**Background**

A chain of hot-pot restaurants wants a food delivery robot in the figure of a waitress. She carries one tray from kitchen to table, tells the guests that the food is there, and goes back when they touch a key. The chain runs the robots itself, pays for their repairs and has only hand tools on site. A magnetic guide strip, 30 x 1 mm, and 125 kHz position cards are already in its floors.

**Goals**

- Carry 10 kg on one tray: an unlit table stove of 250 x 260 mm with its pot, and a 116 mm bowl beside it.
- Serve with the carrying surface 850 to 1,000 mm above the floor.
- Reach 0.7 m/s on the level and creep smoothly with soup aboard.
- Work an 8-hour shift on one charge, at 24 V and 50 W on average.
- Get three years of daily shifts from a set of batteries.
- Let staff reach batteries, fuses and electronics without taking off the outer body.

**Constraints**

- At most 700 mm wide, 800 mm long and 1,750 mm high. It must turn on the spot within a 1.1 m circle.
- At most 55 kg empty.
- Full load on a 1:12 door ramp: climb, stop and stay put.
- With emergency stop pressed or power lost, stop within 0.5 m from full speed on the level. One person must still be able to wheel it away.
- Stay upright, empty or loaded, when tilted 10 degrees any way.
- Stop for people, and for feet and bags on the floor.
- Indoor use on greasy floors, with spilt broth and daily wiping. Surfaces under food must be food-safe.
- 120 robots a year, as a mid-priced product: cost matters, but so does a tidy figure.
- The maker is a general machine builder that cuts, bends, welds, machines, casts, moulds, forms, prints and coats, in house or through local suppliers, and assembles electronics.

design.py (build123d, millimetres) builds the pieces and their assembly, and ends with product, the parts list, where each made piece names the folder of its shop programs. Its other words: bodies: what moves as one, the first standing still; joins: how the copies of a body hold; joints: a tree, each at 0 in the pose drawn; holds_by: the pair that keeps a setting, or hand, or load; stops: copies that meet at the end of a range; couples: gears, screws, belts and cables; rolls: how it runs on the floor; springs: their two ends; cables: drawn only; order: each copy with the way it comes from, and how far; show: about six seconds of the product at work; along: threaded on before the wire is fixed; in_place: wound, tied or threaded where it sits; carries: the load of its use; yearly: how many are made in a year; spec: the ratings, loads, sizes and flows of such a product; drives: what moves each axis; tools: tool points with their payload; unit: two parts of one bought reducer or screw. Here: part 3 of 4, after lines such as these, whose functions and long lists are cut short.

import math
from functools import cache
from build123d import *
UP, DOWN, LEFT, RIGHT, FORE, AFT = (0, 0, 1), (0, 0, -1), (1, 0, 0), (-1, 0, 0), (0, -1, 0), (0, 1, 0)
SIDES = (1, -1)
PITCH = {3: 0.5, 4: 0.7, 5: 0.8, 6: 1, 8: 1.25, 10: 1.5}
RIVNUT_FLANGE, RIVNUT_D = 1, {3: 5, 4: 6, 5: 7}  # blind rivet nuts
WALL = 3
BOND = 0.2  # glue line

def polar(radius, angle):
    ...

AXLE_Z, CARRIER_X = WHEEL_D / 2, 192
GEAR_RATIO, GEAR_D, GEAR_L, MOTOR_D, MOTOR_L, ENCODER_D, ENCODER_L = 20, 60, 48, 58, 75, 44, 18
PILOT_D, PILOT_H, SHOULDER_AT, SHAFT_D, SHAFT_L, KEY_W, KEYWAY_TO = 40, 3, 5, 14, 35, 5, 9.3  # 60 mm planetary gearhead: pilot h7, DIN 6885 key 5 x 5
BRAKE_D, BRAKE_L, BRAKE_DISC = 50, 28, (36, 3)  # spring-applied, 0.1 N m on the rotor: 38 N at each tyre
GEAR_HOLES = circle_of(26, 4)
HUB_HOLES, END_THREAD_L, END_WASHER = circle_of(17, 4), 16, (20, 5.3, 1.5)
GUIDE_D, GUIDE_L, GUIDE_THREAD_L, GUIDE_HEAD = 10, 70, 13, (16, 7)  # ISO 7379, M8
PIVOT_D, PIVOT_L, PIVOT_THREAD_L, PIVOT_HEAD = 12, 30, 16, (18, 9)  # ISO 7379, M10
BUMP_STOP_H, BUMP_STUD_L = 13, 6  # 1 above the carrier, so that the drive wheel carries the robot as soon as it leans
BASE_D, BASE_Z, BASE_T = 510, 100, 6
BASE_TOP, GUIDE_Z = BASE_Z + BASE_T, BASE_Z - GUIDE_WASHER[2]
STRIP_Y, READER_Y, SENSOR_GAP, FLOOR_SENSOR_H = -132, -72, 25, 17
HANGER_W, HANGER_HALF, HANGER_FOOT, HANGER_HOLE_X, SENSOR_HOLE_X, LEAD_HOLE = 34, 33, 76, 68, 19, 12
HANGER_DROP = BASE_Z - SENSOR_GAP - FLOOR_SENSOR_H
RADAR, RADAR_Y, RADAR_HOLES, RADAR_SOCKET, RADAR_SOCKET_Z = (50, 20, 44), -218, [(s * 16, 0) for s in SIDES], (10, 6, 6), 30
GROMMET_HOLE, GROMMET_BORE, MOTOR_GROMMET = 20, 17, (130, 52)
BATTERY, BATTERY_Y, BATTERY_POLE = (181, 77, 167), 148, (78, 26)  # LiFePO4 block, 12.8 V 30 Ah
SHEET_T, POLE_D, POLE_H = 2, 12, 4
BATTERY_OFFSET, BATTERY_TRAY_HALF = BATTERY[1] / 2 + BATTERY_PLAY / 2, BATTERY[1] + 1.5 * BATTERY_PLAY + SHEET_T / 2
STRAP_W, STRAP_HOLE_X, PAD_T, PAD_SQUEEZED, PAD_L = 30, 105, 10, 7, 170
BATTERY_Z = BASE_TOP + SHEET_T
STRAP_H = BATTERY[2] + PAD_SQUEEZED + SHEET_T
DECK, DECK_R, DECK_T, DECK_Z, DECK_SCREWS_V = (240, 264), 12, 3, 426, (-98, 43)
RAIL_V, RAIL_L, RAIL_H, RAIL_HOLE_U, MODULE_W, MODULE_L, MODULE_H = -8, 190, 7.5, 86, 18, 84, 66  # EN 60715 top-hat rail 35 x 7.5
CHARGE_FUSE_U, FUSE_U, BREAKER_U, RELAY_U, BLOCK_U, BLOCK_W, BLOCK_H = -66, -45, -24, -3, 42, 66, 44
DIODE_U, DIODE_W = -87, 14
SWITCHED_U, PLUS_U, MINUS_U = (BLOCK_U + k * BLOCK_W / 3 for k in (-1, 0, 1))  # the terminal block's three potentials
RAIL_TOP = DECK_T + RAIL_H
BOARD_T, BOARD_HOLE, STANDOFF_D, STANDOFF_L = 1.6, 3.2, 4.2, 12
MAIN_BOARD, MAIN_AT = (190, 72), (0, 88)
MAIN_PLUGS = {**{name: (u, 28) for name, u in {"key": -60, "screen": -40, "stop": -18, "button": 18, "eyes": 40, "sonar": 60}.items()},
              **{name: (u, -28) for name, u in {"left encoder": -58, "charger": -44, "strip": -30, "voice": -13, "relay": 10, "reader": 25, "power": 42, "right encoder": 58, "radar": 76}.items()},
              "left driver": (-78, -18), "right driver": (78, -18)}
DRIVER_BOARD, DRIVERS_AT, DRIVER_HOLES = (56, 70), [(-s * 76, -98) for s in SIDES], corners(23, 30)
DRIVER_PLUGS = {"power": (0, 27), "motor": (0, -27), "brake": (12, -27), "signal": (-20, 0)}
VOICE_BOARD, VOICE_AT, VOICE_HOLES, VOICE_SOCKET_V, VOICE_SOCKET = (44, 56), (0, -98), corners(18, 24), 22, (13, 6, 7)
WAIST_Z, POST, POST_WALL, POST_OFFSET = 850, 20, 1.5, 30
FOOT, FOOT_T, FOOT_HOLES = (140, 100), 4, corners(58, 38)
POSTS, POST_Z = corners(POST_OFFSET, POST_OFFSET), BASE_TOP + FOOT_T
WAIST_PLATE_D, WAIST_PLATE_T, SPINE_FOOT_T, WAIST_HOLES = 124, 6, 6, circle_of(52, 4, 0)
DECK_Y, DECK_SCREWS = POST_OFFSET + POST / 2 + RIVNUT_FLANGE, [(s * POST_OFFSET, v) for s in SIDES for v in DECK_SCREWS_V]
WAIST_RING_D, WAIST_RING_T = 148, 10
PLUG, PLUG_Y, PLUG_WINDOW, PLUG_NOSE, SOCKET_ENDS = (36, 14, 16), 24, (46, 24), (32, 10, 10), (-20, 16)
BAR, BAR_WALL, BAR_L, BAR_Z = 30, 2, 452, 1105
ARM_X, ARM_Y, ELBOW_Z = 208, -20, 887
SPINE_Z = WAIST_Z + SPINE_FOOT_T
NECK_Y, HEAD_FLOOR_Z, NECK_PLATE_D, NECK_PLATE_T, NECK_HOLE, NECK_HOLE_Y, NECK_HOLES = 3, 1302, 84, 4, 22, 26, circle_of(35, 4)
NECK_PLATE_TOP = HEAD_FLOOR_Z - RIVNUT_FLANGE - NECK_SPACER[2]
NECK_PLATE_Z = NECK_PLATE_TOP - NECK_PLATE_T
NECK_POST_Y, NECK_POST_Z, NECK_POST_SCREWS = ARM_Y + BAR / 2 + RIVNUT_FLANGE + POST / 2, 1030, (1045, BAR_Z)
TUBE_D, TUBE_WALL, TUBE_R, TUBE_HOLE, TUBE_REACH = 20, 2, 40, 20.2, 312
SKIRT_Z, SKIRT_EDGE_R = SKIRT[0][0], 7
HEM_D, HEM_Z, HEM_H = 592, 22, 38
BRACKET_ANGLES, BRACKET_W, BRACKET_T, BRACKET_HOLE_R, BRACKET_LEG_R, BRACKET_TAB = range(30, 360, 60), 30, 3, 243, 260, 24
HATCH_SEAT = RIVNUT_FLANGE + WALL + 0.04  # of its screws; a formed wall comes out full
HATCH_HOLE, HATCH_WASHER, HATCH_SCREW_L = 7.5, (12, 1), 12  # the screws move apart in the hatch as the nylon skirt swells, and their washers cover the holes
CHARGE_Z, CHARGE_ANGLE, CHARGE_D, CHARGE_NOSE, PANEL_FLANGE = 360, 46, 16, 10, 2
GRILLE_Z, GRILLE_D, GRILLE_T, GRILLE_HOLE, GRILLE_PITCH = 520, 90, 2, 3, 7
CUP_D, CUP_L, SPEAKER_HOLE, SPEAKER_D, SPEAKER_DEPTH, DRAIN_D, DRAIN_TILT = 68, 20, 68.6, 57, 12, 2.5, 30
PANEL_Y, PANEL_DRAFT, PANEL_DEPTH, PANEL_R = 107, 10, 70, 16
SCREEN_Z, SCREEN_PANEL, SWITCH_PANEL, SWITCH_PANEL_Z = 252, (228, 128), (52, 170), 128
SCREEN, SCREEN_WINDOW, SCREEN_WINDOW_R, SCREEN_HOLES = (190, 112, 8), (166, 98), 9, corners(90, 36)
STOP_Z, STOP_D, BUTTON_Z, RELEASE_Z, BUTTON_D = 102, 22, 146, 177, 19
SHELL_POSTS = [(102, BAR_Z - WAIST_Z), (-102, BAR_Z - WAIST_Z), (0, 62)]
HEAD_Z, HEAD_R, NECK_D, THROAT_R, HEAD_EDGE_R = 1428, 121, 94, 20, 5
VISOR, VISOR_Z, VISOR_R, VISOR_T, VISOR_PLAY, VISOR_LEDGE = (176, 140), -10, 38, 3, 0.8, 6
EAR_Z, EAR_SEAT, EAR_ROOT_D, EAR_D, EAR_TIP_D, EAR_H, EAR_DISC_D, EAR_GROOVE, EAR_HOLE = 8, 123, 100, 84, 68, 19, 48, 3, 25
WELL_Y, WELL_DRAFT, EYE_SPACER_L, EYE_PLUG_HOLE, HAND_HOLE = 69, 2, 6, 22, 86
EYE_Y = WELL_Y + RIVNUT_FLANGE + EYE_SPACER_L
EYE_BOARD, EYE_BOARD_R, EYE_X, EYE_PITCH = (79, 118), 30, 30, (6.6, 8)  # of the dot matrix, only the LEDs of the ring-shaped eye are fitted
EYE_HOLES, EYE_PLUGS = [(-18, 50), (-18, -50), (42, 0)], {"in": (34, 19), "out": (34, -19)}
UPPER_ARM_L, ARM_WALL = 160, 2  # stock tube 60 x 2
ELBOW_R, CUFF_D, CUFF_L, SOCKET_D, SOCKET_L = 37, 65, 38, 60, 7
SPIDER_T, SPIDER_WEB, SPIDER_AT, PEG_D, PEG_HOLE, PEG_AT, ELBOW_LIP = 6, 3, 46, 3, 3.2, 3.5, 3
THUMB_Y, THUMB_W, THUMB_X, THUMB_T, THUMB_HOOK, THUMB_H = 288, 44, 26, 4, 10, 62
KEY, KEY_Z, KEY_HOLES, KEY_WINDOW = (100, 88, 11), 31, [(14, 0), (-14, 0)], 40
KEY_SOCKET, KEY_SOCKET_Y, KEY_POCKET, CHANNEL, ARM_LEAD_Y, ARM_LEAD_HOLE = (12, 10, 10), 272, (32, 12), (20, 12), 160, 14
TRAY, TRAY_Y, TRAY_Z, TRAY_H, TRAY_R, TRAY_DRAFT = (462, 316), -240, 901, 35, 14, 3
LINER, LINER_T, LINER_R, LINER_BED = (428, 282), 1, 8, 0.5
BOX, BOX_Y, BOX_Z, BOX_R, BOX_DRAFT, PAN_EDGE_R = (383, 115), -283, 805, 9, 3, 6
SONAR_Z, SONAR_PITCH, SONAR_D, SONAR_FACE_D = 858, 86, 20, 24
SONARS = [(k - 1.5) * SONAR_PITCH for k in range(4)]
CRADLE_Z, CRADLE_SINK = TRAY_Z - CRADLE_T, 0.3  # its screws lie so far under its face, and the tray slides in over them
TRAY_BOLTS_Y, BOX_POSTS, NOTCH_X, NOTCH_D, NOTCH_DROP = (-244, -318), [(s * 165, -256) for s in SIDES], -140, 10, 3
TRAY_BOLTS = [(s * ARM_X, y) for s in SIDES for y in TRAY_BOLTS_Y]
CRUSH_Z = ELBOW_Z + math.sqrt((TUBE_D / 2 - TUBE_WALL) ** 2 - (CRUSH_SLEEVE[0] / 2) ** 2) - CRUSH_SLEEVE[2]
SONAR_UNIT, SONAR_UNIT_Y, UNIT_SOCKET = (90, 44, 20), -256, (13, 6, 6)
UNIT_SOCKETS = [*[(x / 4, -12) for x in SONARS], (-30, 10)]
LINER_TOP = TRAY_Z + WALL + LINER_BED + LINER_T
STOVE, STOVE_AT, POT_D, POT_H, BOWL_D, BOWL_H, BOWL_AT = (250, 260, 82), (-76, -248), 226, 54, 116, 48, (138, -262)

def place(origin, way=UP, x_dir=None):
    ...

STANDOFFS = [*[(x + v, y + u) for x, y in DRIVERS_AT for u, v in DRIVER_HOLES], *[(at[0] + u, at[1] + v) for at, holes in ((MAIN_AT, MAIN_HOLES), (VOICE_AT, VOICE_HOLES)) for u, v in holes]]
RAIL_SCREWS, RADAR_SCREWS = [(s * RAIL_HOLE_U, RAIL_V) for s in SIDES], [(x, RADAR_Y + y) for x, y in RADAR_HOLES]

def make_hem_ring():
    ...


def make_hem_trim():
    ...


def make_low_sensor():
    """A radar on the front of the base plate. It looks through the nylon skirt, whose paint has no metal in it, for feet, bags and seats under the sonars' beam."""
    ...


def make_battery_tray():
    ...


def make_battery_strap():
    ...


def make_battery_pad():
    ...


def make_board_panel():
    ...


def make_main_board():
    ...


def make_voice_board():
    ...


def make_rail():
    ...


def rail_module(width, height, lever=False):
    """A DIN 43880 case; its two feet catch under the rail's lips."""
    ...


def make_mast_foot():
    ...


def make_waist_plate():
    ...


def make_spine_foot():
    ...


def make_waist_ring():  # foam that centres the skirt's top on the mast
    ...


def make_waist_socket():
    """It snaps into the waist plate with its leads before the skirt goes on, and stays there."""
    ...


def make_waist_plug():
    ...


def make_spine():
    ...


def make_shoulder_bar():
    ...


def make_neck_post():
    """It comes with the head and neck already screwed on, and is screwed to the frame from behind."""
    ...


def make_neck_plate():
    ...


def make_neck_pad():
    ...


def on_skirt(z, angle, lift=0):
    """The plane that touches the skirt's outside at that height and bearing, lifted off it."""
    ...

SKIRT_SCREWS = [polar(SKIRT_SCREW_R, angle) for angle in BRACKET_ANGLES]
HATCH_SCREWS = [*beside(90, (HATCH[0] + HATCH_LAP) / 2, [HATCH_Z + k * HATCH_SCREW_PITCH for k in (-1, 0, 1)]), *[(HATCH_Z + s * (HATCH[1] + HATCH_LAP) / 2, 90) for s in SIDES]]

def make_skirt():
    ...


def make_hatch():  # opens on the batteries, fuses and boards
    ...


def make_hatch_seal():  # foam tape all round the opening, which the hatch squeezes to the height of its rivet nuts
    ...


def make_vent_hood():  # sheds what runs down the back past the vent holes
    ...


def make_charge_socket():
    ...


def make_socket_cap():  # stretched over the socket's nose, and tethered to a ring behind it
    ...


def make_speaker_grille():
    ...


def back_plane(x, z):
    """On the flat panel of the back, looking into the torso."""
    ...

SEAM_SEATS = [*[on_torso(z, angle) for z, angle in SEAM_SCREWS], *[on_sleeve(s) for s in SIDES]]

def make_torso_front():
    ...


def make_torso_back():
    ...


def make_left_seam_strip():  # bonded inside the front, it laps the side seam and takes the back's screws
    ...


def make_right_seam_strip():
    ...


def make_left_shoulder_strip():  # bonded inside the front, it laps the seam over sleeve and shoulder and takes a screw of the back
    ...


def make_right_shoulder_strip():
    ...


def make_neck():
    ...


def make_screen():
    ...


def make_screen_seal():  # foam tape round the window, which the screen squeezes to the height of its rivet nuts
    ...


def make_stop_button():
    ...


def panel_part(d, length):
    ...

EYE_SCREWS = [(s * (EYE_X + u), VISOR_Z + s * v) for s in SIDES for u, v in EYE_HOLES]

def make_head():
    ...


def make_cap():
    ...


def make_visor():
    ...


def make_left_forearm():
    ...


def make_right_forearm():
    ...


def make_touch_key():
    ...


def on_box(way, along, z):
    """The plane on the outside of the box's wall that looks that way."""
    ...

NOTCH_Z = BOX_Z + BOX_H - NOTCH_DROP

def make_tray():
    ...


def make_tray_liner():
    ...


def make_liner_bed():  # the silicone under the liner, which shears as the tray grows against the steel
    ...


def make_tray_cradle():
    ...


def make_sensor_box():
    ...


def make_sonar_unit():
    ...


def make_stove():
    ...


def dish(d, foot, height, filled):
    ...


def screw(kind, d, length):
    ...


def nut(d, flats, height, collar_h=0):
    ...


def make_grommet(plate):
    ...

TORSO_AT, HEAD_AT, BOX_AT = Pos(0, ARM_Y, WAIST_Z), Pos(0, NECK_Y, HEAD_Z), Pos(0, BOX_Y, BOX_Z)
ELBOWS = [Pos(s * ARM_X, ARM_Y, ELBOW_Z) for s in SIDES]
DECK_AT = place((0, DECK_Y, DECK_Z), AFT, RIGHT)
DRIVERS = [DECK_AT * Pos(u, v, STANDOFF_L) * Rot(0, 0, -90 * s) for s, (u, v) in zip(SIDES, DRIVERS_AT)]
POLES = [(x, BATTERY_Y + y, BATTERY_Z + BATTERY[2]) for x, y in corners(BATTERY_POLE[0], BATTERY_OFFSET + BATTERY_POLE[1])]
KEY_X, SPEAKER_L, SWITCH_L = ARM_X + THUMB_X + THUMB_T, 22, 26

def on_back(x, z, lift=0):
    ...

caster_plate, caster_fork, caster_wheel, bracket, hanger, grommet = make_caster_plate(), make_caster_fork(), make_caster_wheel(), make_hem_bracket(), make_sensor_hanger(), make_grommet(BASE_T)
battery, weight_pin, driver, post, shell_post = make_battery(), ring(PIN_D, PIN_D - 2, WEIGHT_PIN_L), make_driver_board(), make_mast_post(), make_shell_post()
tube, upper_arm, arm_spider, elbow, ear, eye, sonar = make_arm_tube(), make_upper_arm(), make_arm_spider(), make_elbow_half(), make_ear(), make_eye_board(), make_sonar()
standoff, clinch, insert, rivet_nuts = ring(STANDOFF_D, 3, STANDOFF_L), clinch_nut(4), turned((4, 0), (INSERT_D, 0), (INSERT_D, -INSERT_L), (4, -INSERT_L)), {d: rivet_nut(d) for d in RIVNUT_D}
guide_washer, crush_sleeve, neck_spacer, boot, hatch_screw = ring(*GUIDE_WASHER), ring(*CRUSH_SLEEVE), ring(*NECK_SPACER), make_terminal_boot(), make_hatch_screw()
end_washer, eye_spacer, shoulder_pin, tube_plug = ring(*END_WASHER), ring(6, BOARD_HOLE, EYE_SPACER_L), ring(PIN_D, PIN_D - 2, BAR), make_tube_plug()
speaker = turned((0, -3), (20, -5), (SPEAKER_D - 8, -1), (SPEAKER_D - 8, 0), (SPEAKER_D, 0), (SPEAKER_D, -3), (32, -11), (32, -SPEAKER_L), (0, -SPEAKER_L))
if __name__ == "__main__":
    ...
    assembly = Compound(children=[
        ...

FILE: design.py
        *[Pos(s * SENSOR_HOLE_X, y, BASE_Z - HANGER_DROP + SHEET_T) * screw("ISO4762", 4, 8) for y in (STRIP_Y, READER_Y) for s in SIDES],  # Sensor screw
        Pos(0, RADAR_Y, BASE_TOP) * make_low_sensor(),  # Low sensor-1
        *[place((x, y, BASE_Z), DOWN) * screw("ISO4762", 4, 12) for x, y in RADAR_SCREWS],  # Low sensor screw
        Pos(0, 0, HEM_Z) * make_hem_ring(),  # Hem ring-1
        Pos(0, 0, HEM_Z) * make_hem_trim(),  # Hem trim-1
        *[Rot(0, 0, angle) * Pos(BRACKET_HOLE_R, 0, BASE_TOP) * bracket for angle in BRACKET_ANGLES],  # Hem bracket
        *[Pos(*polar(BRACKET_HOLE_R, angle), BASE_TOP + BRACKET_T) * screw("ISO7380", 5, 12) for angle in BRACKET_ANGLES],  # Bracket screw
        Pos(0, BATTERY_Y, BASE_TOP) * Rot(0, 0, 90) * make_battery_tray(),  # Battery tray-1
        *[Pos(0, BATTERY_Y, BATTERY_Z) * Rot(0, 0, turn) * Pos(0, -BATTERY_OFFSET) * battery for turn in (0, 180)],  # Battery
        *[Pos(*spot) * boot for spot in POLES],  # Terminal boot
        Pos(0, BATTERY_Y, BATTERY_Z + STRAP_H - SHEET_T - PAD_T) * make_battery_pad(),  # Battery pad-1
        Pos(0, BATTERY_Y, BATTERY_Z) * make_battery_strap(),  # Battery strap-1
        *[Pos(s * STRAP_HOLE_X, BATTERY_Y, BATTERY_Z + SHEET_T) * screw("ISO4762", 5, 12) for s in SIDES],  # Strap screw
        DECK_AT * make_board_panel(),  # Board panel-1
        *[DECK_AT * Pos(u, v, -RIVNUT_FLANGE) * rivet_nuts[5] for u, v in DECK_SCREWS],  # Panel nut
        *[DECK_AT * Pos(u, v, DECK_T) * screw("ISO4762", 5, 12) for u, v in DECK_SCREWS],  # Panel screw
        *[DECK_AT * Pos(u, v) * standoff for u, v in STANDOFFS],  # Standoff
        *[DECK_AT * Pos(u, v, STANDOFF_L + BOARD_T) * screw("ISO7380", 3, 8) for u, v in STANDOFFS],  # Board screw
        *[seat * driver for seat in DRIVERS],  # Driver board
        DECK_AT * Pos(*MAIN_AT, STANDOFF_L) * make_main_board(),  # Main board-1
        DECK_AT * Pos(*VOICE_AT, STANDOFF_L) * make_voice_board(),  # Voice board-1
        DECK_AT * Pos(0, RAIL_V, DECK_T) * make_rail(),  # Rail-1
        *[DECK_AT * place((u, v, 0), DOWN) * clinch for u, v in RAIL_SCREWS],  # Rail nut
        *[DECK_AT * Pos(u, v, DECK_T + 1) * screw("ISO4762", 4, 8) for u, v in RAIL_SCREWS],  # Rail screw
        DECK_AT * Pos(FUSE_U, RAIL_V, RAIL_TOP) * rail_module(MODULE_W, MODULE_H),  # Fuse-1
        DECK_AT * Pos(BREAKER_U, RAIL_V, RAIL_TOP) * rail_module(MODULE_W, MODULE_H, lever=True),  # Breaker-1
        DECK_AT * Pos(RELAY_U, RAIL_V, RAIL_TOP) * rail_module(MODULE_W, MODULE_H),  # Motor relay-1
        DECK_AT * Pos(CHARGE_FUSE_U, RAIL_V, RAIL_TOP) * rail_module(MODULE_W, MODULE_H),  # Charge fuse-1
        DECK_AT * Pos(DIODE_U, RAIL_V, RAIL_TOP) * rail_module(DIODE_W, MODULE_H),  # Charge diode-1
        DECK_AT * Pos(BLOCK_U, RAIL_V, RAIL_TOP) * rail_module(BLOCK_W, BLOCK_H),  # Terminal block-1
        Pos(0, 0, BASE_TOP) * make_mast_foot(),  # Mast foot-1
        *[Pos(x, y, POST_Z) * post for x, y in POSTS],  # Mast post
        Pos(0, 0, WAIST_Z - WAIST_PLATE_T) * make_waist_plate(),  # Waist plate-1
        *[Pos(x, y, POST_Z) * screw("ISO4762", 6, 12) for x, y in FOOT_HOLES],  # Mast screw
        Pos(0, 0, WAIST_Z - WAIST_RING_T) * make_waist_ring(),  # Waist ring-1
        Pos(0, PLUG_Y, WAIST_Z) * make_waist_socket(),  # Waist socket-1
        Pos() * make_skirt(),  # Skirt-1
        *[place((x, y, SKIRT_Z), DOWN) * rivet_nuts[5] for x, y in SKIRT_SCREWS],  # Skirt nut
        *[place((x, y, SKIRT_Z - RIVNUT_FLANGE - BRACKET_T), DOWN) * screw("ISO7380", 5, 12) for x, y in SKIRT_SCREWS],  # Skirt screw
        Pos() * make_vent_hood(),  # Vent hood-1
        Pos() * make_hatch(),  # Hatch-1
        Pos() * make_hatch_seal(),  # Hatch seal-1
        *[on_skirt(z, angle).location * rivet_nuts[4] for z, angle in HATCH_SCREWS],  # Hatch nut
        *[on_skirt(z, angle, HATCH_SEAT).location * hatch_screw for z, angle in HATCH_SCREWS],  # Hatch screw
        on_skirt(CHARGE_Z, CHARGE_ANGLE).location * make_charge_socket(),  # Charge socket-1
        on_skirt(CHARGE_Z, CHARGE_ANGLE).location * make_socket_cap(),  # Socket cap-1
        on_skirt(CHARGE_Z, CHARGE_ANGLE, -WALL - 0.3).location * Rot(180, 0, 0) * nut(CHARGE_D, CHARGE_D + 3, 3),  # Socket nut-1
        on_skirt(GRILLE_Z, -90).location * make_speaker_grille(),  # Speaker grille-1
        on_skirt(GRILLE_Z, -90, -SPEAKER_DEPTH).location * speaker,  # Speaker-1
        Pos(0, 0, WAIST_Z) * make_spine_foot(),  # Spine foot-1
        Pos(0, ARM_Y, SPINE_Z) * make_spine(),  # Spine-1
        Pos(0, ARM_Y, BAR_Z) * make_shoulder_bar(),  # Shoulder bar-1
        Pos(0, NECK_POST_Y, NECK_POST_Z) * make_neck_post(),  # Neck post-1
        *[place((0, ARM_Y + BAR / 2, z), AFT) * rivet_nuts[5] for z in NECK_POST_SCREWS],  # Frame nut
        *[place((0, NECK_POST_Y - POST / 2 + POST_WALL, z), AFT) * screw("ISO4762", 5, 12) for z in NECK_POST_SCREWS],  # Neck post screw
        Pos(0, NECK_Y, NECK_PLATE_Z) * make_neck_plate(),  # Neck plate-1
        Pos(0, NECK_Y, NECK_PLATE_TOP) * make_neck_pad(),  # Neck pad-1
        place((0, NECK_Y + NECK_HOLE_Y, NECK_PLATE_TOP), DOWN) * make_grommet(NECK_PLATE_T),  # Neck grommet-1
        *[Pos(x, y, SPINE_Z) * screw("ISO4762", 6, 12) for x, y in WAIST_HOLES],  # Waist screw
        Pos(0, PLUG_Y, WAIST_Z + SOCKET_ENDS[1]) * make_waist_plug(),  # Waist plug-1
        *[TORSO_AT * place((x, BAR / 2, z), AFT) * shell_post for x, z in SHELL_POSTS],  # Shell post
        *[place((x, y, BOX_Z + WALL)) * shell_post for x, y in BOX_POSTS],  # Shell post
        *[TORSO_AT * place((x, BAR / 2 - BAR_WALL, z), FORE) * screw("ISO4762", 4, 12) for x, z in SHELL_POSTS],  # Post screw
        *[on_back(x, z) * screw("ISO7380", 4, 12) for x, z in SHELL_POSTS],  # Shell screw
        *[place((x, y, BOX_Z), DOWN) * screw("ISO7380", 4, 12) for x, y in BOX_POSTS],  # Shell screw
        TORSO_AT * make_torso_front(),  # Torso front-1
        TORSO_AT * make_torso_back(),  # Torso back-1
        TORSO_AT * make_left_seam_strip(),  # Left seam strip-1
        TORSO_AT * make_right_seam_strip(),  # Right seam strip-1
        TORSO_AT * make_left_shoulder_strip(),  # Left shoulder strip-1
        TORSO_AT * make_right_shoulder_strip(),  # Right shoulder strip-1
        *[TORSO_AT * seat.offset(-WALL - BOND).location * insert for seat in SEAM_SEATS],  # Seam insert
        *[TORSO_AT * seat.location * screw("ISO7380", 4, 12) for seat in SEAM_SEATS],  # Seam screw
        *[on_back(x, SCREEN_Z + z) * rivet_nuts[3] for x, z in SCREEN_HOLES],  # Screen nut
        on_back(0, SCREEN_Z) * make_screen_seal(),  # Screen seal-1
        TORSO_AT * back_plane(0, SCREEN_Z).offset(-RIVNUT_FLANGE).location * make_screen(),  # Screen-1
        *[on_back(x, SCREEN_Z + z, RIVNUT_FLANGE + SCREEN[2]) * screw("ISO7380", 3, 16) for x, z in SCREEN_HOLES],  # Screen screw
        on_back(0, STOP_Z) * make_stop_button(),  # Stop button-1
        on_back(0, STOP_Z, -WALL) * Rot(180, 0, 0) * nut(STOP_D, STOP_D + 5, 5),  # Stop button nut-1
        on_back(0, BUTTON_Z) * panel_part(BUTTON_D, SWITCH_L),  # Power switch-1
        on_back(0, BUTTON_Z, -WALL) * Rot(180, 0, 0) * nut(BUTTON_D, BUTTON_D + 3, 3),  # Power switch nut-1
        on_back(0, RELEASE_Z) * panel_part(BUTTON_D, SWITCH_L),  # Release button-1
        on_back(0, RELEASE_Z, -WALL) * Rot(180, 0, 0) * nut(BUTTON_D, BUTTON_D + 3, 3),  # Release button nut-1
        TORSO_AT * make_neck(),  # Neck-1
        HEAD_AT * make_head(),  # Head-1
        HEAD_AT * make_cap(),  # Cap-1
        HEAD_AT * make_visor(),  # Visor-1
        *[HEAD_AT * place((s * EAR_SEAT, 0, EAR_Z), (s, 0, 0)) * ear for s in SIDES],  # Ear
        *[HEAD_AT * place((s * EYE_X, -EYE_Y, VISOR_Z), FORE, (s, 0, 0)) * eye for s in SIDES],  # Eye board
        *[HEAD_AT * place((x, -WELL_Y, z), FORE) * rivet_nuts[3] for x, z in EYE_SCREWS],  # Face nut
        *[HEAD_AT * place((x, -EYE_Y, z), AFT) * eye_spacer for x, z in EYE_SCREWS],  # Eye spacer
        *[HEAD_AT * place((x, -EYE_Y - BOARD_T, z), FORE) * screw("ISO7380", 3, 16) for x, z in EYE_SCREWS],  # Eye screw
        *[place((x, NECK_Y + y, HEAD_FLOOR_Z), DOWN) * rivet_nuts[4] for x, y in NECK_HOLES],  # Neck nut
        *[Pos(x, NECK_Y + y, NECK_PLATE_TOP) * neck_spacer for x, y in NECK_HOLES],  # Neck spacer
        *[place((x, NECK_Y + y, NECK_PLATE_Z), DOWN) * screw("ISO4762", 4, 20) for x, y in NECK_HOLES],  # Neck screw
        *[corner * tube for corner in ELBOWS],  # Arm tube
        *[place((s * ARM_X, ARM_Y - BAR / 2, BAR_Z), AFT) * shoulder_pin for s in SIDES],  # Shoulder pin
        *[corner * place((0, -TUBE_REACH, 0), FORE) * tube_plug for corner in ELBOWS],  # Tube plug
        *[corner * Pos(0, 0, CUFF_L - SOCKET_L) * upper_arm for corner in ELBOWS],  # Upper arm
        *[corner * Pos(0, 0, CUFF_L - SOCKET_L + UPPER_ARM_L - SPIDER_T) * arm_spider for corner in ELBOWS],  # Arm spider
        *[corner * turn * elbow for corner in ELBOWS for turn in (Pos(), place((0, 0, 0), FORE, RIGHT))],  # Elbow half
        ELBOWS[0] * make_left_forearm(),  # Left forearm-1
        ELBOWS[1] * make_right_forearm(),  # Right forearm-1
        place((KEY_X, ARM_Y - THUMB_Y, ELBOW_Z + KEY_Z), LEFT) * make_touch_key(),  # Touch key-1
        *[place((KEY_X - THUMB_T, ARM_Y - THUMB_Y + u, ELBOW_Z + KEY_Z + v), RIGHT) * screw("ISO10642", 3, 10) for u, v in KEY_HOLES],  # Key screw
        Pos(0, TRAY_Y, CRADLE_Z) * make_tray_cradle(),  # Tray cradle-1
        *[Pos(x, y, TRAY_Z - CRADLE_SINK) * screw("ISO10642", 4, 12) for x, y in BOX_POSTS],  # Cradle screw
        Pos(0, TRAY_Y, TRAY_Z) * make_tray(),  # Tray-1
        Pos(0, TRAY_Y, TRAY_Z + WALL) * make_liner_bed(),  # Liner bed-1
        Pos(0, TRAY_Y, LINER_TOP - LINER_T) * make_tray_liner(),  # Tray liner-1
        *[Pos(x, y, LINER_TOP) * screw("ISO7380", 5, 40) for x, y in TRAY_BOLTS],  # Tray bolt
        *[Pos(x, y, CRUSH_Z) * crush_sleeve for x, y in TRAY_BOLTS],  # Crush sleeve
        *[place((x, y, CRUSH_Z), DOWN) * nut(5, 8, 4.7, 1.5) for x, y in TRAY_BOLTS],  # Tray nut
        BOX_AT * make_sensor_box(),  # Sensor box-1
        *[BOX_AT * on_box(FORE, x, SONAR_Z).location * sonar for x in SONARS],  # Sonar
        Pos(0, SONAR_UNIT_Y, BOX_Z + WALL) * make_sonar_unit(),  # Sonar unit-1
        Pos(*STOVE_AT, LINER_TOP) * make_stove(),  # Stove-1
        Pos(*STOVE_AT, LINER_TOP + STOVE[2]) * dish(POT_D, 160, POT_H, POT_H - 8),  # Pot-1
        Pos(*BOWL_AT, LINER_TOP) * dish(BOWL_D, 56, BOWL_H, BOWL_H - 6),  # Bowl-1
    ])


# ---------------------------------------------------------------- cables


def lead(d, colour, *way, start="chassis"):
    """A cable through corners (x, y, z, and a radius if it isn't the usual one); start is the body that its first end is on."""
    points = [Vector(*tuple(p)[:3]) for p in way]
    through = [(points[0], points[1] - points[0])]
    for before, corner, after, given in zip(points, points[1:], points[2:], way[1:]):
        into, out = (corner - before).normalized(), (after - corner).normalized()
        reach = (*given, 3.2 * d)[3] * math.tan(math.radians(into.get_angle(out)) / 2)
        through += [(corner - into * reach, into), (corner + out * reach, out)]
    through.append((points[-1], points[-1] - points[-2]))
    return {"d": d, "finish": f"{colour} plastic", "through": [[start if k == 0 else "chassis", [round(v, 2) for v in p], [round(v, 3) for v in w.normalized()]] for k, (p, w) in enumerate(through)]}


def on_deck(*spots):
    """Points by (u, v, height) over the board panel."""
    return [(DECK_AT * Pos(*spot)).position for spot in spots]


def from_main(plug, height, pin=0):
    """Out of a socket of the main board to that height; pin moves it along the socket."""
    u, v = MAIN_AT[0] + MAIN_PLUGS[plug][0] + pin, MAIN_AT[1] + MAIN_PLUGS[plug][1]
    return on_deck((u, v, STANDOFF_L + BOARD_T), (u, v, height))


def down_side(plug, s, height, to):
    """From the main board's lower row round the left (1) or right (-1) end of the rail."""
    return [*from_main(plug, height), *on_deck((-s * LANE, MAIN_AT[1] + MAIN_PLUGS[plug][1], height), (-s * LANE, to, height))]


def into_driver(k, plug, height, pin=0):
    return [(DRIVERS[k] * Pos(DRIVER_PLUGS[plug][0] + pin, DRIVER_PLUGS[plug][1], z)).position for z in (height - STANDOFF_L, BOARD_T)]


def into_voice(side, height):
    return on_deck(*[(VOICE_AT[0], VOICE_AT[1] + side * VOICE_SOCKET_V, w) for w in (height, STANDOFF_L + BOARD_T + VOICE_SOCKET[2])])


def terminal(u, side, reach=13, rise=0, height=None):
    """Out of the lower (-1) or upper (1) terminal of a case on the rail, and from there out to a height."""
    v, w = RAIL_V + side * (MODULE_L / 2 + reach), RAIL_TOP + 12 + rise
    return on_deck((u, v - side * reach, w), (u, v, w), *([(u, v, height)] if height else []))


def pole(x, y, height):
    return [(x * BATTERY_POLE[0], BATTERY_Y + y * (BATTERY_OFFSET + BATTERY_POLE[1]), z) for z in (BATTERY_Z + BATTERY[2] + POLE_H, height)]


def from_socket(u, v):
    """Out of a contact of the charge socket."""
    return [on_skirt(CHARGE_Z, CHARGE_ANGLE, -depth).from_local_coords((u, v, 0)) for depth in (SWITCH_L, SWITCH_L + 16)]


def from_waist(plug, height):
    return [(*PLUG_SLOTS[plug], WAIST_Z + SOCKET_ENDS[1] + PLUG[2]), (*PLUG_SLOTS[plug], height)]


def down_arm(s):
    """Behind the shoulder bar, then between the arm tube and its shells, where no pin or bolt crosses."""
    x = s * ARM_X
    return [(s * 140, ARM_Y + 24, BEHIND_BAR), (x + 10, ARM_Y + 19, BEHIND_BAR), (x + BESIDE_TUBE, ARM_Y + 10, ELBOW_Z, TUBE_R)]


def into_eye(s, plug):
    u, v = EYE_PLUGS[plug]
    return [(s * (EYE_X + u), NECK_Y - EYE_Y + back, HEAD_Z + VISOR_Z + s * v) for back in (36, 0)]


PLUG_SLOTS = {"sonar": (-14, PLUG_Y), "eyes": (-8, PLUG_Y - 3), "button": (-8, PLUG_Y + 3), "stop": (8, PLUG_Y + 3), "screen": (8, PLUG_Y - 3), "key": (14, PLUG_Y)}
OVER_STRAP, BEHIND_BAR, BESIDE_TUBE, LANE, PIN = BATTERY_Z + STRAP_H + 14, BAR_Z - 12, 16, 104, 2
UNIT_TOP, PANEL, KEY_LEAD_Y = BOX_Z + WALL + SONAR_UNIT[2] + UNIT_SOCKET[2], ARM_Y + PANEL_Y, ARM_Y - KEY_SOCKET_Y + KEY_SOCKET[0] / 2
MOTOR_LEAD_X, BRAKE_LEAD_X, ENCODER_LEAD_X = (CARRIER_X - GEAR_L - MOTOR_L + x for x in (14, -BRAKE_L / 2, -BRAKE_L - ENCODER_L / 2))
RISER_X, RISER_Y, FLOOR_SOCKET_Z = *MOTOR_GROMMET, BASE_Z - HANGER_DROP + 6
NAMES = ("left", "right")

# Rails
#   24 V, 10 A: two LiFePO4 batteries of 12.8 V 30 Ah in series, each with its own BMS > 15 A fuse > 10 A breaker > the terminal block's plus. Its minus is bonded to the chassis.
#   24 V charging, 3 A: charge socket > charge diode > 5 A fuse > 15 A fuse > batteries, ahead of breaker and relay, so it charges while switched off.
#     The diode keeps the batteries' voltage out of the socket. The socket's pilot contact bars driving; its input has a blocking diode, a series resistor and a clamp.
#     The charger is a LiFePO4 type, 29.2 V with no float. The controller ends travel at 24 V, before a BMS opens, so that the brakes can still be released.
#   24 V motors, 6.4 A peak: breaker > motor relay > the terminal block's switched plus > both driver boards.
#   24 V logic, 1.5 A: the terminal block's plus > main board's 2 A fuse > power switch > its two converters, and the stop button > the three relay coils and both brakes.
#   24 V release, 0.35 A: main board's 2 A fuse > release button > both brakes, ahead of power switch and stop button.
#   12 V, 1 A: main board > screen, strip sensor, card reader.   5 V, 1 A: main board > encoders, eyes, sonar unit, low sensor, touch key, voice board.
# Loads and inputs
#   Each motor, 1.5 A rated, 3.2 A peak: its driver board, by a 2 x 1 mm2 lead. Each brake, 0.17 A: the relay on that board, by a 2-core lead. Each encoder: main board, by a 4-core lead.
#   The stop button is normally closed and feeds the coils of the motor relay and, by the 7-core signal leads, of the two brake relays.
#   Pressed, or with the supply off or a lead broken, it cuts both drivers, and springs close the brakes. They hold 75 N; loaded, a 1:12 ramp pulls with 48 N.
#   On the level they stop the loaded robot within 0.36 m from 0.83 m/s, and within 0.06 m from its serving speed of 0.3 m/s.
#   While the release button is held, the brakes are open and the motors dead, so that a stopped or switched-off robot is wheeled away freely.
#   On each driver board the supply plug has a pitch of 4.2 mm and the motor plug one of 5.08 mm, so that they can't be swapped.
#   Each driver board reports its current by the signal lead: the controller stops when the wheels push 20 N more than the stretch of its route asks.
#   Screen, power switch, release button, stop button, eyes, sonar unit and touch key: main board, through the waist plug. The speaker: voice board.
#   The sonars work as two pairs, one sending while the other listens, so they see from the tray's front edge on.
#   The low sensor watches what lies under their beam: main board, by a 3-core lead, whose signal is high only while the way is clear.
# The leads are tied to the mast and panel, and those of the covers and the screen have a service loop; ties and loops are left out
cables = [
    lead(3.2, "red", *pole(1, 1, 320), *terminal(FUSE_U, -1, height=70)[::-1]),
    lead(3.2, "blue", *pole(-1, -1, OVER_STRAP), *pole(-1, 1, OVER_STRAP)[::-1]),
    lead(3.2, "black", *pole(1, -1, 296), (20, 135, 300), *terminal(MINUS_U - 3, -1, rise=7, height=75)[::-1]),
    lead(3.2, "black", *on_deck((BLOCK_U + BLOCK_W / 2, RAIL_V, RAIL_TOP + 16), (RAIL_HOLE_U, RAIL_V, RAIL_TOP + 16), (RAIL_HOLE_U, RAIL_V, DECK_T + 5))),
    lead(3.2, "red", *terminal(FUSE_U, 1), *terminal(BREAKER_U, 1)[::-1]),
    lead(3.2, "red", *terminal(BREAKER_U, -1), *terminal(RELAY_U, -1)[::-1]),
    lead(3.2, "red", *terminal(BREAKER_U, -1, rise=7), *terminal(PLUS_U, -1, rise=7)[::-1]),
    lead(3.2, "red", *terminal(RELAY_U, 1), *terminal(SWITCHED_U, 1)[::-1]),
    *[lead(2.6, "red", *terminal(SWITCHED_U - s * 5, -1, 21, height=42), *on_deck((SWITCHED_U - s * 5, -90, 42)), *into_driver(k, "power", 42, -PIN)) for k, s in enumerate(SIDES)],
    *[lead(2.6, "black", *terminal(MINUS_U - s * 8, -1, height=height), *into_driver(k, "power", height, PIN)) for k, (s, height) in enumerate(zip(SIDES, (52, 42)))],
    lead(2, "red", *terminal(PLUS_U, 1, 10, height=42), *from_main("power", 42, -PIN)[::-1]),
    lead(2, "black", *terminal(MINUS_U, 1, 10, height=42), *from_main("power", 42, PIN)[::-1]),
    lead(3.5, "grey", *terminal(RELAY_U, 1, 12, 24), *from_main("relay", RAIL_TOP + 36)[::-1]),
    lead(3, "red", *from_socket(0, -3), *terminal(DIODE_U, 1, height=85)[::-1]),
    lead(3, "red", *terminal(DIODE_U, -1), *terminal(CHARGE_FUSE_U, -1)[::-1]),
    lead(3, "red", *terminal(CHARGE_FUSE_U, 1, rise=7), *terminal(FUSE_U, 1, rise=7)[::-1]),
    lead(3, "black", *from_socket(3, 2), *on_deck((-60, -88, 110)), *terminal(MINUS_U + 3, -1, rise=7, height=95)[::-1]),
    lead(3, "grey", *down_side("charger", 1, 57, 0), *on_deck((-LANE - 16, -20, 70)), *from_socket(-3, 2)[::-1]),
    *[lead(5, "grey", (s * MOTOR_LEAD_X, MOTOR_D / 2 + 5, AXLE_Z), (s * MOTOR_LEAD_X, RISER_Y, AXLE_Z), (s * (RISER_X + 3), RISER_Y, AXLE_Z), (s * (RISER_X + 3), RISER_Y, 150),
           *on_deck((-s * 138, -170, 40), (-s * 138, DRIVERS_AT[k][1], 40)), *into_driver(k, "motor", 40), start=f"{name} carrier") for k, (s, name) in enumerate(zip(SIDES, NAMES))],

    *[lead(3, "red", (s * BRAKE_LEAD_X, BRAKE_D / 2 + 5, AXLE_Z), (s * BRAKE_LEAD_X, RISER_Y + 5, AXLE_Z), (s * RISER_X, RISER_Y + 5, AXLE_Z), (s * RISER_X, RISER_Y + 5, 150),
           *on_deck((-s * 132, -170, 48), (-s * 132, DRIVERS_AT[k][1] - s * DRIVER_PLUGS["brake"][0], 48)), *into_driver(k, "brake", 48), start=f"{name} carrier") for k, (s, name) in enumerate(zip(SIDES, NAMES))],
    *[lead(4, "black", (s * ENCODER_LEAD_X, ENCODER_D / 2 + 7, AXLE_Z), (s * ENCODER_LEAD_X, RISER_Y, AXLE_Z), (s * 60, RISER_Y, 78), (s * (RISER_X - 3), RISER_Y, 78), (s * (RISER_X - 3), RISER_Y, 190),
           *down_side(f"{name} encoder", s, 50, -160)[::-1], start=f"{name} carrier") for s, name in zip(SIDES, NAMES)],
    *[lead(4, "black", *down_side(f"{name} driver", s, 42, -50), *into_driver(k, "signal", 42)) for k, (s, name) in enumerate(zip(SIDES, NAMES))],
    *[lead(4, "black", *down_side(plug, s, 64, -170), (s * 110, 95, 200), (s * 110, 0, 170), (s * 60, y, 150), (0, y, 150), (0, y, FLOOR_SOCKET_Z)) for s, plug, y in zip(SIDES, ("strip", "reader"), (STRIP_Y, READER_Y))],
    lead(3.5, "black", *down_side("radar", -1, 71, -170), (-116, 102, 196), (-116, 0, 166), (-100, -170, 160), *[(0, y, BASE_TOP + RADAR_SOCKET_Z) for y in (-170, RADAR_Y + RADAR[1] / 2 + RADAR_SOCKET[1])]),
    lead(3.5, "black", *down_side("voice", 1, 71, -80), *into_voice(1, 71)),
    lead(3, "black", *into_voice(-1, 36)[::-1], *on_deck((0, -142, 36)), (0, -70, 284), on_skirt(GRILLE_Z, -90, -66).origin, on_skirt(GRILLE_Z, -90, -SPEAKER_DEPTH - SPEAKER_L).origin),
    *[lead(4, "black", *from_main(plug, 42), (x, y + 36, 620), (x, y, 690), (x, y, WAIST_Z + SOCKET_ENDS[0])) for plug, (x, y) in PLUG_SLOTS.items()],
    lead(4, "black", *from_waist("stop", WAIST_Z + STOP_Z), (5, PANEL - 42, WAIST_Z + STOP_Z)),
    lead(4, "black", *from_waist("button", WAIST_Z + BUTTON_Z), (-3, PANEL - SWITCH_L, WAIST_Z + BUTTON_Z)),
    lead(3, "black", *[(3, PANEL - SWITCH_L - back, WAIST_Z + z) for back, z in ((0, BUTTON_Z), (14, BUTTON_Z), (14, RELEASE_Z), (0, RELEASE_Z))]),
    lead(4, "black", *from_waist("screen", 1070), (PLUG_SLOTS["screen"][0], PANEL + RIVNUT_FLANGE - 20, 1070)),
    lead(4, "black", *from_waist("eyes", 1180), (0, NECK_Y + NECK_HOLE_Y, 1270), (0, NECK_Y + NECK_HOLE_Y, 1380), *into_eye(1, "in")),
    lead(4, "black", *into_eye(1, "out")[::-1], *into_eye(-1, "in")),
    lead(3.5, "black", *from_waist("key", BEHIND_BAR), *down_arm(1), (ARM_X + BESIDE_TUBE, KEY_LEAD_Y + 22, ELBOW_Z), (KEY_X - 7, KEY_LEAD_Y + 5, ELBOW_Z), (KEY_X - 7, KEY_LEAD_Y, ELBOW_Z)),
    lead(3.5, "black", *from_waist("sonar", BEHIND_BAR), *down_arm(-1), (BESIDE_TUBE - ARM_X, ARM_Y - ARM_LEAD_Y, ELBOW_Z), (NOTCH_X, ARM_Y - ARM_LEAD_Y, NOTCH_Z - 1), (NOTCH_X, SONAR_UNIT_Y + UNIT_SOCKETS[4][1], NOTCH_Z - 1),
         *[(UNIT_SOCKETS[4][0], SONAR_UNIT_Y + UNIT_SOCKETS[4][1], z) for z in (870, UNIT_TOP)]),
    *[lead(3, "black", *[on_box(FORE, x, SONAR_Z).offset(-back).origin + BOX_AT.position for back in (22, 42)], *[(u, SONAR_UNIT_Y + v, z) for z in (856, UNIT_TOP)]) for x, (u, v) in zip(SONARS, UNIT_SOCKETS)],
]


# ---------------------------------------------------------------- product


def copies(name, first, last=None):
    """Name-1 to Name-first, or Name-first to Name-last."""
    return [f"{name}-{k}" for k in (range(first, last + 1) if last else range(1, first + 1))]


def share(k, **counts):
    """The copies of each piece that belong to side or caster k."""
    return [copy for name, n in counts.items() for copy in copies(name.replace("_", " "), k * n + 1, k * n + n)]


def put(names, way, travel):
    return {"put": [names] if isinstance(names, str) else names, "from": [round(v, 4) for v in way], "travel": travel}


def group(name, first, *steps):
    return {"group": name, "steps": [{"put": [first]}, *steps]}


def joined(kind, ones, others):
    """Joins each of ones to one other, or to its own among others."""
    ones = [ones] if isinstance(ones, str) else ones
    return [[a, others if isinstance(others, str) else others[k * len(others) // len(ones)], kind] for k, a in enumerate(ones)]


def made(folder, material, finish, **more):
    return {"folder": folder, "material": material, "finish": finish, **more}


def bought(name, finish, grams, material="steel", **more):
    return {"bought": name, "finish": finish, "material": material, "grams": grams, **more}


def tapped(d, spots, z0, z1, male=False, pitch=None):
    return [{"male": male, "d": d, "pitch": pitch or PITCH[d], "from": [x, y, z0], "to": [x, y, z1]} for x, y in spots]


def drive_unit_steps(k):
    out, back, n = (SIDES[k], 0, 0), (-SIDES[k], 0, 0), k + 1
    return [
        put(f"Bump stop-{n}", DOWN, 10),
        put(f"Pivot block-{n}", DOWN, 20),
        put(share(k, Pivot_screw=2), UP, 25),
        group(f"{NAMES[k]} wheel", f"Wheel hub-{n}", put(f"Tyre-{n}", out, 35)),
        group(f"{NAMES[k]} drive", f"Motor carrier-{n}",
              put(f"Pivot bush-{n}", back, 25),
              put(share(k, Gearhead=1, Gearhead_output=1, Motor_stator=1, Motor_rotor=1, Motor_brake=1, Encoder=1), back, 40),
              put(share(k, Gearhead_screw=4), out, 35),
              put(f"Wheel flange-{n}", out, 35),
              put(f"End washer-{n}", out, 10),
              put(f"End screw-{n}", out, 20),
              put(f"@{NAMES[k]} wheel", out, 20),
              put(share(k, Wheel_screw=4), out, 30),
              put(f"Wheel spring-{n}", UP, 10),
              put(f"Guide washer-{n}", UP, 10)),
        put(f"@{NAMES[k]} drive", DOWN, 90),
        put(f"Pivot pin-{n}", out, 50),
        group(f"guide {n}", f"Guide pin-{n}", put(f"Droop buffer-{n}", UP, 85)),
        put(f"@guide {n}", DOWN, 85),
        put(f"Guide nut-{n}", UP, 10),
    ]


def arm_steps(k):
    n = k + 1
    key = [put("Touch key-1", LEFT, 15), put(copies("Key screw", 2), RIGHT, 12)] if k == 0 else []
    return [
        group(f"{NAMES[k]} upper arm", f"Upper arm-{n}", put(f"Arm spider-{n}", UP, 10)),
        group(f"{NAMES[k]} arm", f"Arm tube-{n}",
              put(f"Tube plug-{n}", FORE, 12),
              put(f"{NAMES[k].title()} forearm-1", FORE, 290),
              *key,
              put(f"@{NAMES[k]} upper arm", UP, 215),
              put(f"Elbow half-{2 * n - 1}", LEFT, 40),
              put(f"Elbow half-{2 * n}", RIGHT, 40)),
        put(f"@{NAMES[k]} arm", DOWN, 40),
        put(f"Shoulder pin-{n}", FORE, 35),
    ]


STEEL, TUBE_STEEL, ALUMINIUM, SHEET_ALUMINIUM = "mild steel S235", "structural steel S355", "aluminium 6061-T6", "aluminium 5052-H32"
WHITE, IVORY, RED, FRAME_GREY, BLACK = "#f2f0ea paint", "#f2f0ea plastic", "#c8101e paint", "dark grey paint", "black plastic"
GEARMOTOR = "DC motor 24 V 25 W with spring-applied brake (0.1 N m, coil 144 ohm, releases from 18 V), Hall encoder and planetary gearbox 20:1, output in two ball bearings for 400 N radial"
CASTER = "swivel plate caster 75 mm, polyurethane, 60 kg"
CENTRE = [(0, 0)]
HATCH_WAYS, SEAM_WAYS = [on_skirt(z, angle).z_dir for z, angle in HATCH_SCREWS], [seat.z_dir for seat in SEAM_SEATS]
SEAM_STRIPS = {"Left seam strip-1": (1, 2), "Right seam strip-1": (3, 4), "Left shoulder strip-1": (5,), "Right shoulder strip-1": (6,)}  # and their inserts
CHARGE_WAY, GRILLE_WAY = on_skirt(CHARGE_Z, CHARGE_ANGLE).z_dir, on_skirt(GRILLE_Z, -90).z_dir
OUTSIDE_SCREWS = ("Shell screw", "Seam screw", "Screen screw", "Tray bolt")
# The guide and pivot pins, and every screw of the drive units, casters, chassis and frame, go in with medium threadlocker.
STANDARD = {
    "ISO4762 M4x8": ["Rail screw", "Sensor screw", "Hanger screw"], "ISO4762 M4x12": ["Wheel screw", "Post screw", "Low sensor screw"], "ISO4762 M4x20": ["Neck screw"],
    "ISO4762 M5x12": ["Strap screw", "Panel screw", "Neck post screw"], "ISO4762 M5x16": ["End screw"], "ISO4762 M5x30": ["Gearhead screw"], "ISO4762 M6x12": ["Waist screw", "Mast screw"],
    "ISO7380 M3x8": ["Board screw"], "ISO7380 M3x16": ["Eye screw", "Screen screw"], "ISO7380 M4x12": ["Shell screw", "Seam screw"],
    "ISO7380 M5x12": ["Bracket screw", "Skirt screw"], "ISO7380 M6x8": ["Caster screw"], "ISO7380 M5x40": ["Tray bolt"],
    "ISO10642 M3x10": ["Key screw"], "ISO10642 M4x12": ["Cradle screw"], "ISO10642 M6x16": ["Pivot screw", "Counterweight screw"],
    "ISO7040 M5": ["Tray nut"], "CLINCH M4": ["Rail nut"], "STANDOFF M3x12": ["Standoff"], "INSERT M4x6": ["Seam insert"], "ISO4035 M8": ["Guide nut"],
}

product = {
    "name": "Waitress food delivery robot",
    "yearly": 120,
    "pieces": {
        "Base plate": made("base_plate", STEEL, FRAME_GREY),
        "Motor carrier": made("motor_carrier", ALUMINIUM, "aluminium"),
        "Pivot block": made("pivot_block", STEEL, "zinc steel"),
        "Pivot bush": made("pivot_bush", "phosphor bronze", "phosphor bronze"),
        "Wheel spring": made("wheel_spring", "spring steel", "blackened steel"),
        "Droop buffer": made("droop_buffer", "rubber NR", "black rubber"),
        "Wheel flange": made("wheel_flange", "steel C45", "blackened steel"),
        "Wheel hub": made("wheel_hub", ALUMINIUM, "aluminium"),
        "Tyre": made("tyre", "rubber NBR", "black rubber"),
        "Sensor hanger": made("sensor_hanger", SHEET_ALUMINIUM, "aluminium"),
        "Hem ring": made("hem_ring", STEEL, WHITE),
        "Hem bracket": made("hem_bracket", STEEL, WHITE),
        "Counterweight": made("counterweight", STEEL, FRAME_GREY),
        "Battery tray": made("battery_tray", SHEET_ALUMINIUM, FRAME_GREY),
        "Battery strap": made("battery_strap", STEEL, FRAME_GREY),
        "Battery pad": made("battery_pad", "foam", "black foam"),
        "Board panel": made("board_panel", SHEET_ALUMINIUM, "aluminium"),
        "Driver board": made("driver_board", "FR4", "green plastic"),
        "Main board": made("main_board", "FR4", "green plastic"),
        "Eye board": made("eye_board", "FR4", BLACK),
        "Mast foot": made("mast_foot", STEEL, FRAME_GREY),
        "Mast post": made("mast_post", STEEL, FRAME_GREY),
        "Waist plate": made("waist_plate", STEEL, FRAME_GREY),
        "Waist ring": made("waist_ring", "foam", "black foam"),
        "Spine foot": made("spine_foot", STEEL, FRAME_GREY),
        "Spine": made("spine", STEEL, FRAME_GREY),
        "Shoulder bar": made("shoulder_bar", STEEL, FRAME_GREY),
        "Neck post": made("neck_post", STEEL, FRAME_GREY),
        "Neck plate": made("neck_plate", STEEL, FRAME_GREY),
        "Neck pad": made("neck_pad", "foam", "black foam"),
        "Arm tube": made("arm_tube", TUBE_STEEL, "zinc steel"),
        "Shell post": made("shell_post", ALUMINIUM, "aluminium"),
        "Skirt": made("skirt", "PA6", WHITE),
        "Hatch": made("hatch", "ABS", WHITE),
        "Vent hood": made("vent_hood", "PA12", WHITE),
        "Speaker grille": made("speaker_grille", "PA12", "#c9a29e paint"),
        "Torso front": made("torso_front", "ABS", RED),
        "Torso back": made("torso_back", "ABS", RED),
        "Left seam strip": made("left_seam_strip", "PA12", "white plastic"),
        "Right seam strip": made("right_seam_strip", "PA12", "white plastic"),
        "Left shoulder strip": made("left_shoulder_strip", "PA12", "white plastic"),
        "Right shoulder strip": made("right_shoulder_strip", "PA12", "white plastic"),
        "Neck": made("neck", "PA6", WHITE),
        "Head": made("head", "PA6", WHITE),
        "Cap": made("cap", "PA12", RED),
        "Ear": made("ear", "PA12", WHITE),
        "Visor": made("visor", "acrylic", "#261a1b clear"),
        "Upper arm": made("upper_arm", "ABS", WHITE),
        "Arm spider": made("arm_spider", "ABS", BLACK),
        "Elbow half": made("elbow_half", "ABS", "#c8101e plastic"),
        "Left forearm": made("left_forearm", "PA12", WHITE),
        "Right forearm": made("right_forearm", "PA12", WHITE),
        "Tray cradle": made("tray_cradle", SHEET_ALUMINIUM, WHITE),
        "Tray": made("tray", "PC-ABS", IVORY),
        "Tray liner": made("tray_liner", "stainless steel 304", "stainless steel"),
        "Sensor box": made("sensor_box", "ABS", IVORY),
        **{name: {"bought": size, **({"finish": "stainless steel"} if name in OUTSIDE_SCREWS else {})} for size, names in STANDARD.items() for name in names},
        "Gearhead": bought(GEARMOTOR, "steel", 480, threads=tapped(5, GEAR_HOLES, 0, -11)),
        "Gearhead output": bought(GEARMOTOR, "steel", 190, threads=tapped(5, CENTRE, SHAFT_L, SHAFT_L - END_THREAD_L)),
        "End washer": bought("wide washer 5.3 x 20 x 1.5", "zinc steel", 3),
        "Motor stator": bought(GEARMOTOR, "black paint", 520),
        "Motor rotor": bought(GEARMOTOR, "copper", 260),
        "Motor brake": bought(GEARMOTOR, "zinc steel", 240),
        "Encoder": bought(GEARMOTOR, BLACK, 25, "plastic"),
        "Guide pin": bought("shoulder screw ISO 7379 10 x 70, M8", "blackened steel", 58, threads=tapped(8, CENTRE, 0, GUIDE_THREAD_L, male=True)),
        "Pivot pin": bought("shoulder screw ISO 7379 12 x 30, M10", "blackened steel", 52, threads=tapped(10, CENTRE, 0, PIVOT_THREAD_L, male=True)),
        "Guide washer": bought("hardened washer 8.4 x 18 x 2", "blackened steel", 3),
        "Bump stop": bought("rubber buffer 20 x 13, 70 Shore A, on a steel disc with an M6 stud", "black rubber", 10, "rubber", threads=tapped(6, CENTRE, 0, BUMP_STUD_L, male=True)),
        "Caster plate": bought(CASTER, "zinc steel", 110),
        "Caster fork": bought(CASTER, "zinc steel", 120),
        "Caster wheel": bought(CASTER, "grey plastic", 95, "polyurethane"),
        "Grommet": bought("snap-in grommet for a 20 mm hole in a 6 mm plate", BLACK, 1, "PA6"),
        "Neck grommet": bought("snap-in grommet for a 20 mm hole in a 4 mm plate", BLACK, 1, "PA6"),
        "Strip sensor": bought("magnetic guide strip sensor, 8 points, 12 V 0.6 W", BLACK, 90, "plastic", threads=tapped(4, [(s * SENSOR_HOLE_X, 0) for s in SIDES], 0, -9)),
        "Card reader": bought("RFID floor card reader 125 kHz, 12 V 1 W", BLACK, 80, "plastic", threads=tapped(4, [(s * SENSOR_HOLE_X, 0) for s in SIDES], 0, -9)),
        "Low sensor": bought("radar obstacle sensor 24 GHz, 120 x 80 degrees, zone set from 0.1 to 3 m, 5 V 0.5 W", BLACK, 45, "plastic", threads=tapped(4, RADAR_HOLES, 0, 9)),
        "Hem trim": bought("rubber edge trim, U-section 5 x 8 for 2 mm sheet", "black rubber", 60, "rubber"),
        "Battery": bought("LiFePO4 lithium battery 12.8 V 30 Ah for series use, with BMS (protection, cell balancing, thermistor)", BLACK, 3200, "ABS"),
        "Terminal boot": bought("insulating boot for a battery terminal", "black rubber", 1, "rubber"),
        "Voice board": bought("MP3 player and amplifier board 5 V 3 W", "blue plastic", 15, "FR4"),
        "Rail": bought("top-hat rail EN 60715 35 x 7.5, 190 long", "zinc steel", 63),
        "Fuse": bought("rail fuse holder with fuse 15 A", "light grey plastic", 60, "plastic"),
        "Charge fuse": bought("rail fuse holder with fuse 5 A", "light grey plastic", 60, "plastic"),
        "Charge diode": bought("rail blocking diode module, Schottky, 6 A", "light grey plastic", 40, "plastic"),
        "Breaker": bought("DC circuit breaker 10 A", "white plastic", 110, "plastic"),
        "Motor relay": bought("rail relay, coil 24 V 1 W, contact 20 A", "light grey plastic", 110, "plastic"),
        "Terminal block": bought("rail terminal block 32 A, three potentials", "blue plastic", 90, "plastic"),
        **{f"{name} nut": bought(f"blind rivet nut M{d}", "zinc steel", grams, threads=tapped(d, CENTRE, RIVNUT_FLANGE, -9))
           for name, d, grams in (("Skirt", 5, 2), ("Panel", 5, 2), ("Frame", 5, 2), ("Hatch", 4, 1.5), ("Neck", 4, 1.5), ("Face", 3, 1), ("Screen", 3, 1))},
        "Hatch screw": bought("button screw M4 x 12 with a captive washer 12 x 1", "stainless steel", 2.4, "stainless steel 304", threads=tapped(4, CENTRE, 0, HATCH_WASHER[1] - HATCH_SCREW_L, male=True)),
        "Hatch seal": bought("self-adhesive closed-cell EPDM foam tape, 1.5 thick", "black foam", 8, "foam"),
        "Eye spacer": bought("spacer 3.2 x 6 x 6", BLACK, 0.2, "PA6"),
        "Charge socket": bought("charge socket GX16, 3 shrouded contacts, 5 A", "chrome", 15, threads=tapped(CHARGE_D, CENTRE, 0, -14, True, 1)),
        "Socket cap": bought("tethered rubber sealing cap for GX16", "black rubber", 2, "rubber"),
        "Socket nut": bought("panel nut M16 x 1", "chrome", 3, threads=tapped(CHARGE_D, CENTRE, 0, 3, pitch=1)),
        "Speaker": bought("waterproof speaker 57 mm, Mylar cone, 8 ohm 3 W", BLACK, 70),
        "Shoulder pin": bought("spring pin ISO 8752 5 x 30", "blackened steel", 3, "spring steel"),
        "Counterweight pin": bought("spring pin ISO 8752 5 x 16", "blackened steel", 1.6, "spring steel"),
        "Liner bed": bought("food-grade two-part silicone adhesive", "clear", 66, "silicone"),
        "Crush sleeve": bought("steel spacer 5.2 x 7 x 17.5", "zinc steel", 2.4),
        "Neck spacer": bought("steel spacer 4.3 x 9 x 6", "zinc steel", 2.3),
        "Tube plug": bought("rubber plug for tube 20 x 2", "black rubber", 1, "rubber"),
        "Waist socket": bought("keyed snap-in panel socket, 24 pins, 3 A", "white plastic", 12, "PA6"),
        "Waist plug": bought("keyed latching cable plug, 24 pins, 3 A", "white plastic", 9, "PA6"),
        "Screen": bought("touch screen 7 inch for mounting from the front, with four 3.4 mm holes through its frame, 12 V 4 W", BLACK, 340, "plastic"),
        "Screen seal": bought("self-adhesive closed-cell EPDM foam tape, 1.5 thick", "black foam", 1, "foam"),
        "Stop button": bought("emergency stop button 22 mm, latching, normally closed, 6 A", "red plastic", 50, "plastic", threads=tapped(STOP_D, CENTRE, 0, -14, True, 1)),
        "Stop button nut": bought("panel nut M22 x 1", BLACK, 3, "plastic", threads=tapped(STOP_D, CENTRE, 0, 5, pitch=1)),
        "Power switch": bought("lit latching push switch 19 mm, 24 V 5 A", "chrome", 20, threads=tapped(BUTTON_D, CENTRE, 0, -14, True, 1)),
        "Release button": bought("momentary push button 19 mm, normally open, 24 V 5 A", "chrome", 20, threads=tapped(BUTTON_D, CENTRE, 0, -14, True, 1)),
        **{f"{name} nut": bought("panel nut M19 x 1", "chrome", 3, threads=tapped(BUTTON_D, CENTRE, 0, 3, pitch=1)) for name in ("Power switch", "Release button")},
        "Touch key": bought("lit touch exit key 5 V", BLACK, 80, "plastic", threads=tapped(3, KEY_HOLES, 0, 6.5)),
        "Sonar": bought("ultrasonic transducer 40 kHz, snap-in", BLACK, 12, "plastic"),
        "Sonar unit": bought("ultrasonic ranging unit for two send and receive pairs, 0.05 to 3 m, 5 V", BLACK, 50, "plastic"),
        "Stove": bought("portable table stove", "black paint", 1200, prop=True),
        "Pot": bought("hot pot with a meal", "#2a2622 paint", 2000, inside="#b89a6a paint", prop=True),
        "Bowl": bought("bowl of rice", "#2a2622 paint", 400, "ceramic", inside="white paint", prop=True),
    },
    "bodies": {
        "chassis": ["Base plate-1"],
        **{f"{name} carrier": share(k, Motor_carrier=1, Pivot_bush=1, Gearhead=1, Motor_stator=1, Motor_brake=1, Encoder=1, Gearhead_screw=4) for k, name in enumerate(NAMES)},
        **{f"{name} wheel": share(k, Wheel_flange=1, Gearhead_output=1, End_washer=1, End_screw=1, Wheel_hub=1, Tyre=1, Wheel_screw=4) for k, name in enumerate(NAMES)},
        **{f"{name} rotor": share(k, Motor_rotor=1) for k, name in enumerate(NAMES)},
        **{f"fork {k + 1}": share(k, Caster_fork=1) for k in range(4)},
        **{f"caster {k + 1}": share(k, Caster_wheel=1) for k in range(4)},
    },
    "joins": [
        *joined("press", copies("Pivot bush", 2), copies("Motor carrier", 2)),
        *joined("press", copies("Droop buffer", 2), copies("Guide pin", 2)),
        *joined("press", copies("Counterweight pin", 2), "Counterweight-1"),  # drawn closed to its hole; it is 5.5 across when free
        *joined("overmould", copies("Tyre", 2), copies("Wheel hub", 2)),
        *[[f"Terminal boot-{k}", f"Battery-{1 + (y > BATTERY_Y)}", "press"] for k, (x, y, z) in enumerate(POLES, 1)],
        *joined("press", [*copies("Rail nut", 2), *copies("Standoff", len(STANDOFFS))], "Board panel-1"),
        *joined("snap", ["Fuse-1", "Breaker-1", "Motor relay-1", "Charge fuse-1", "Charge diode-1", "Terminal block-1"], "Rail-1"),
        *joined("glue", "Battery pad-1", "Battery strap-1"),
        *joined("rests", copies("Battery", 2), "Battery tray-1"),  # walled in with play for their tolerance, and pressed down by the strap's pad
        # MIG fillets
        *joined("weld", copies("Hem bracket", 6), "Hem ring-1"),
        *joined("weld", copies("Mast post", 4), "Mast foot-1"),
        *joined("weld", copies("Mast post", 4), "Waist plate-1"),
        *joined("weld", ["Spine foot-1", "Shoulder bar-1"], "Spine-1"),
        *joined("weld", "Neck plate-1", "Neck post-1"),
        *joined("snap", copies("Grommet", 4), "Base plate-1"),
        *joined("snap", "Neck grommet-1", "Neck plate-1"),
        *joined("snap", "Waist socket-1", "Waist plate-1"),
        *joined("snap", "Waist plug-1", "Waist socket-1"),
        *joined("glue", "Waist ring-1", "Waist plate-1"),
        *joined("crimp", [*copies("Skirt nut", 6), *copies("Hatch nut", len(HATCH_SCREWS))], "Skirt-1"),
        *joined("crimp", copies("Panel nut", 4), ["Mast post-3", "Mast post-1"]),
        *joined("crimp", copies("Frame nut", 2), ["Spine-1", "Shoulder bar-1"]),
        *joined("crimp", [*copies("Face nut", 6), *copies("Neck nut", 4)], "Head-1"),
        *joined("crimp", copies("Screen nut", 4), "Torso back-1"),
        *joined("glue", "Screen seal-1", "Torso back-1"),
        *joined("glue", ["Hatch seal-1", "Vent hood-1"], "Skirt-1"),
        *joined("glue", "Hem trim-1", "Hem ring-1"),
        *joined("glue", "Neck pad-1", "Neck plate-1"),
        *joined("press", "Socket cap-1", "Charge socket-1"),
        *joined("glue", "Speaker grille-1", "Skirt-1"),  # bedded in sealant all round
        *joined("glue", "Speaker-1", "Speaker grille-1"),
        *joined("glue", list(SEAM_STRIPS), "Torso front-1"),
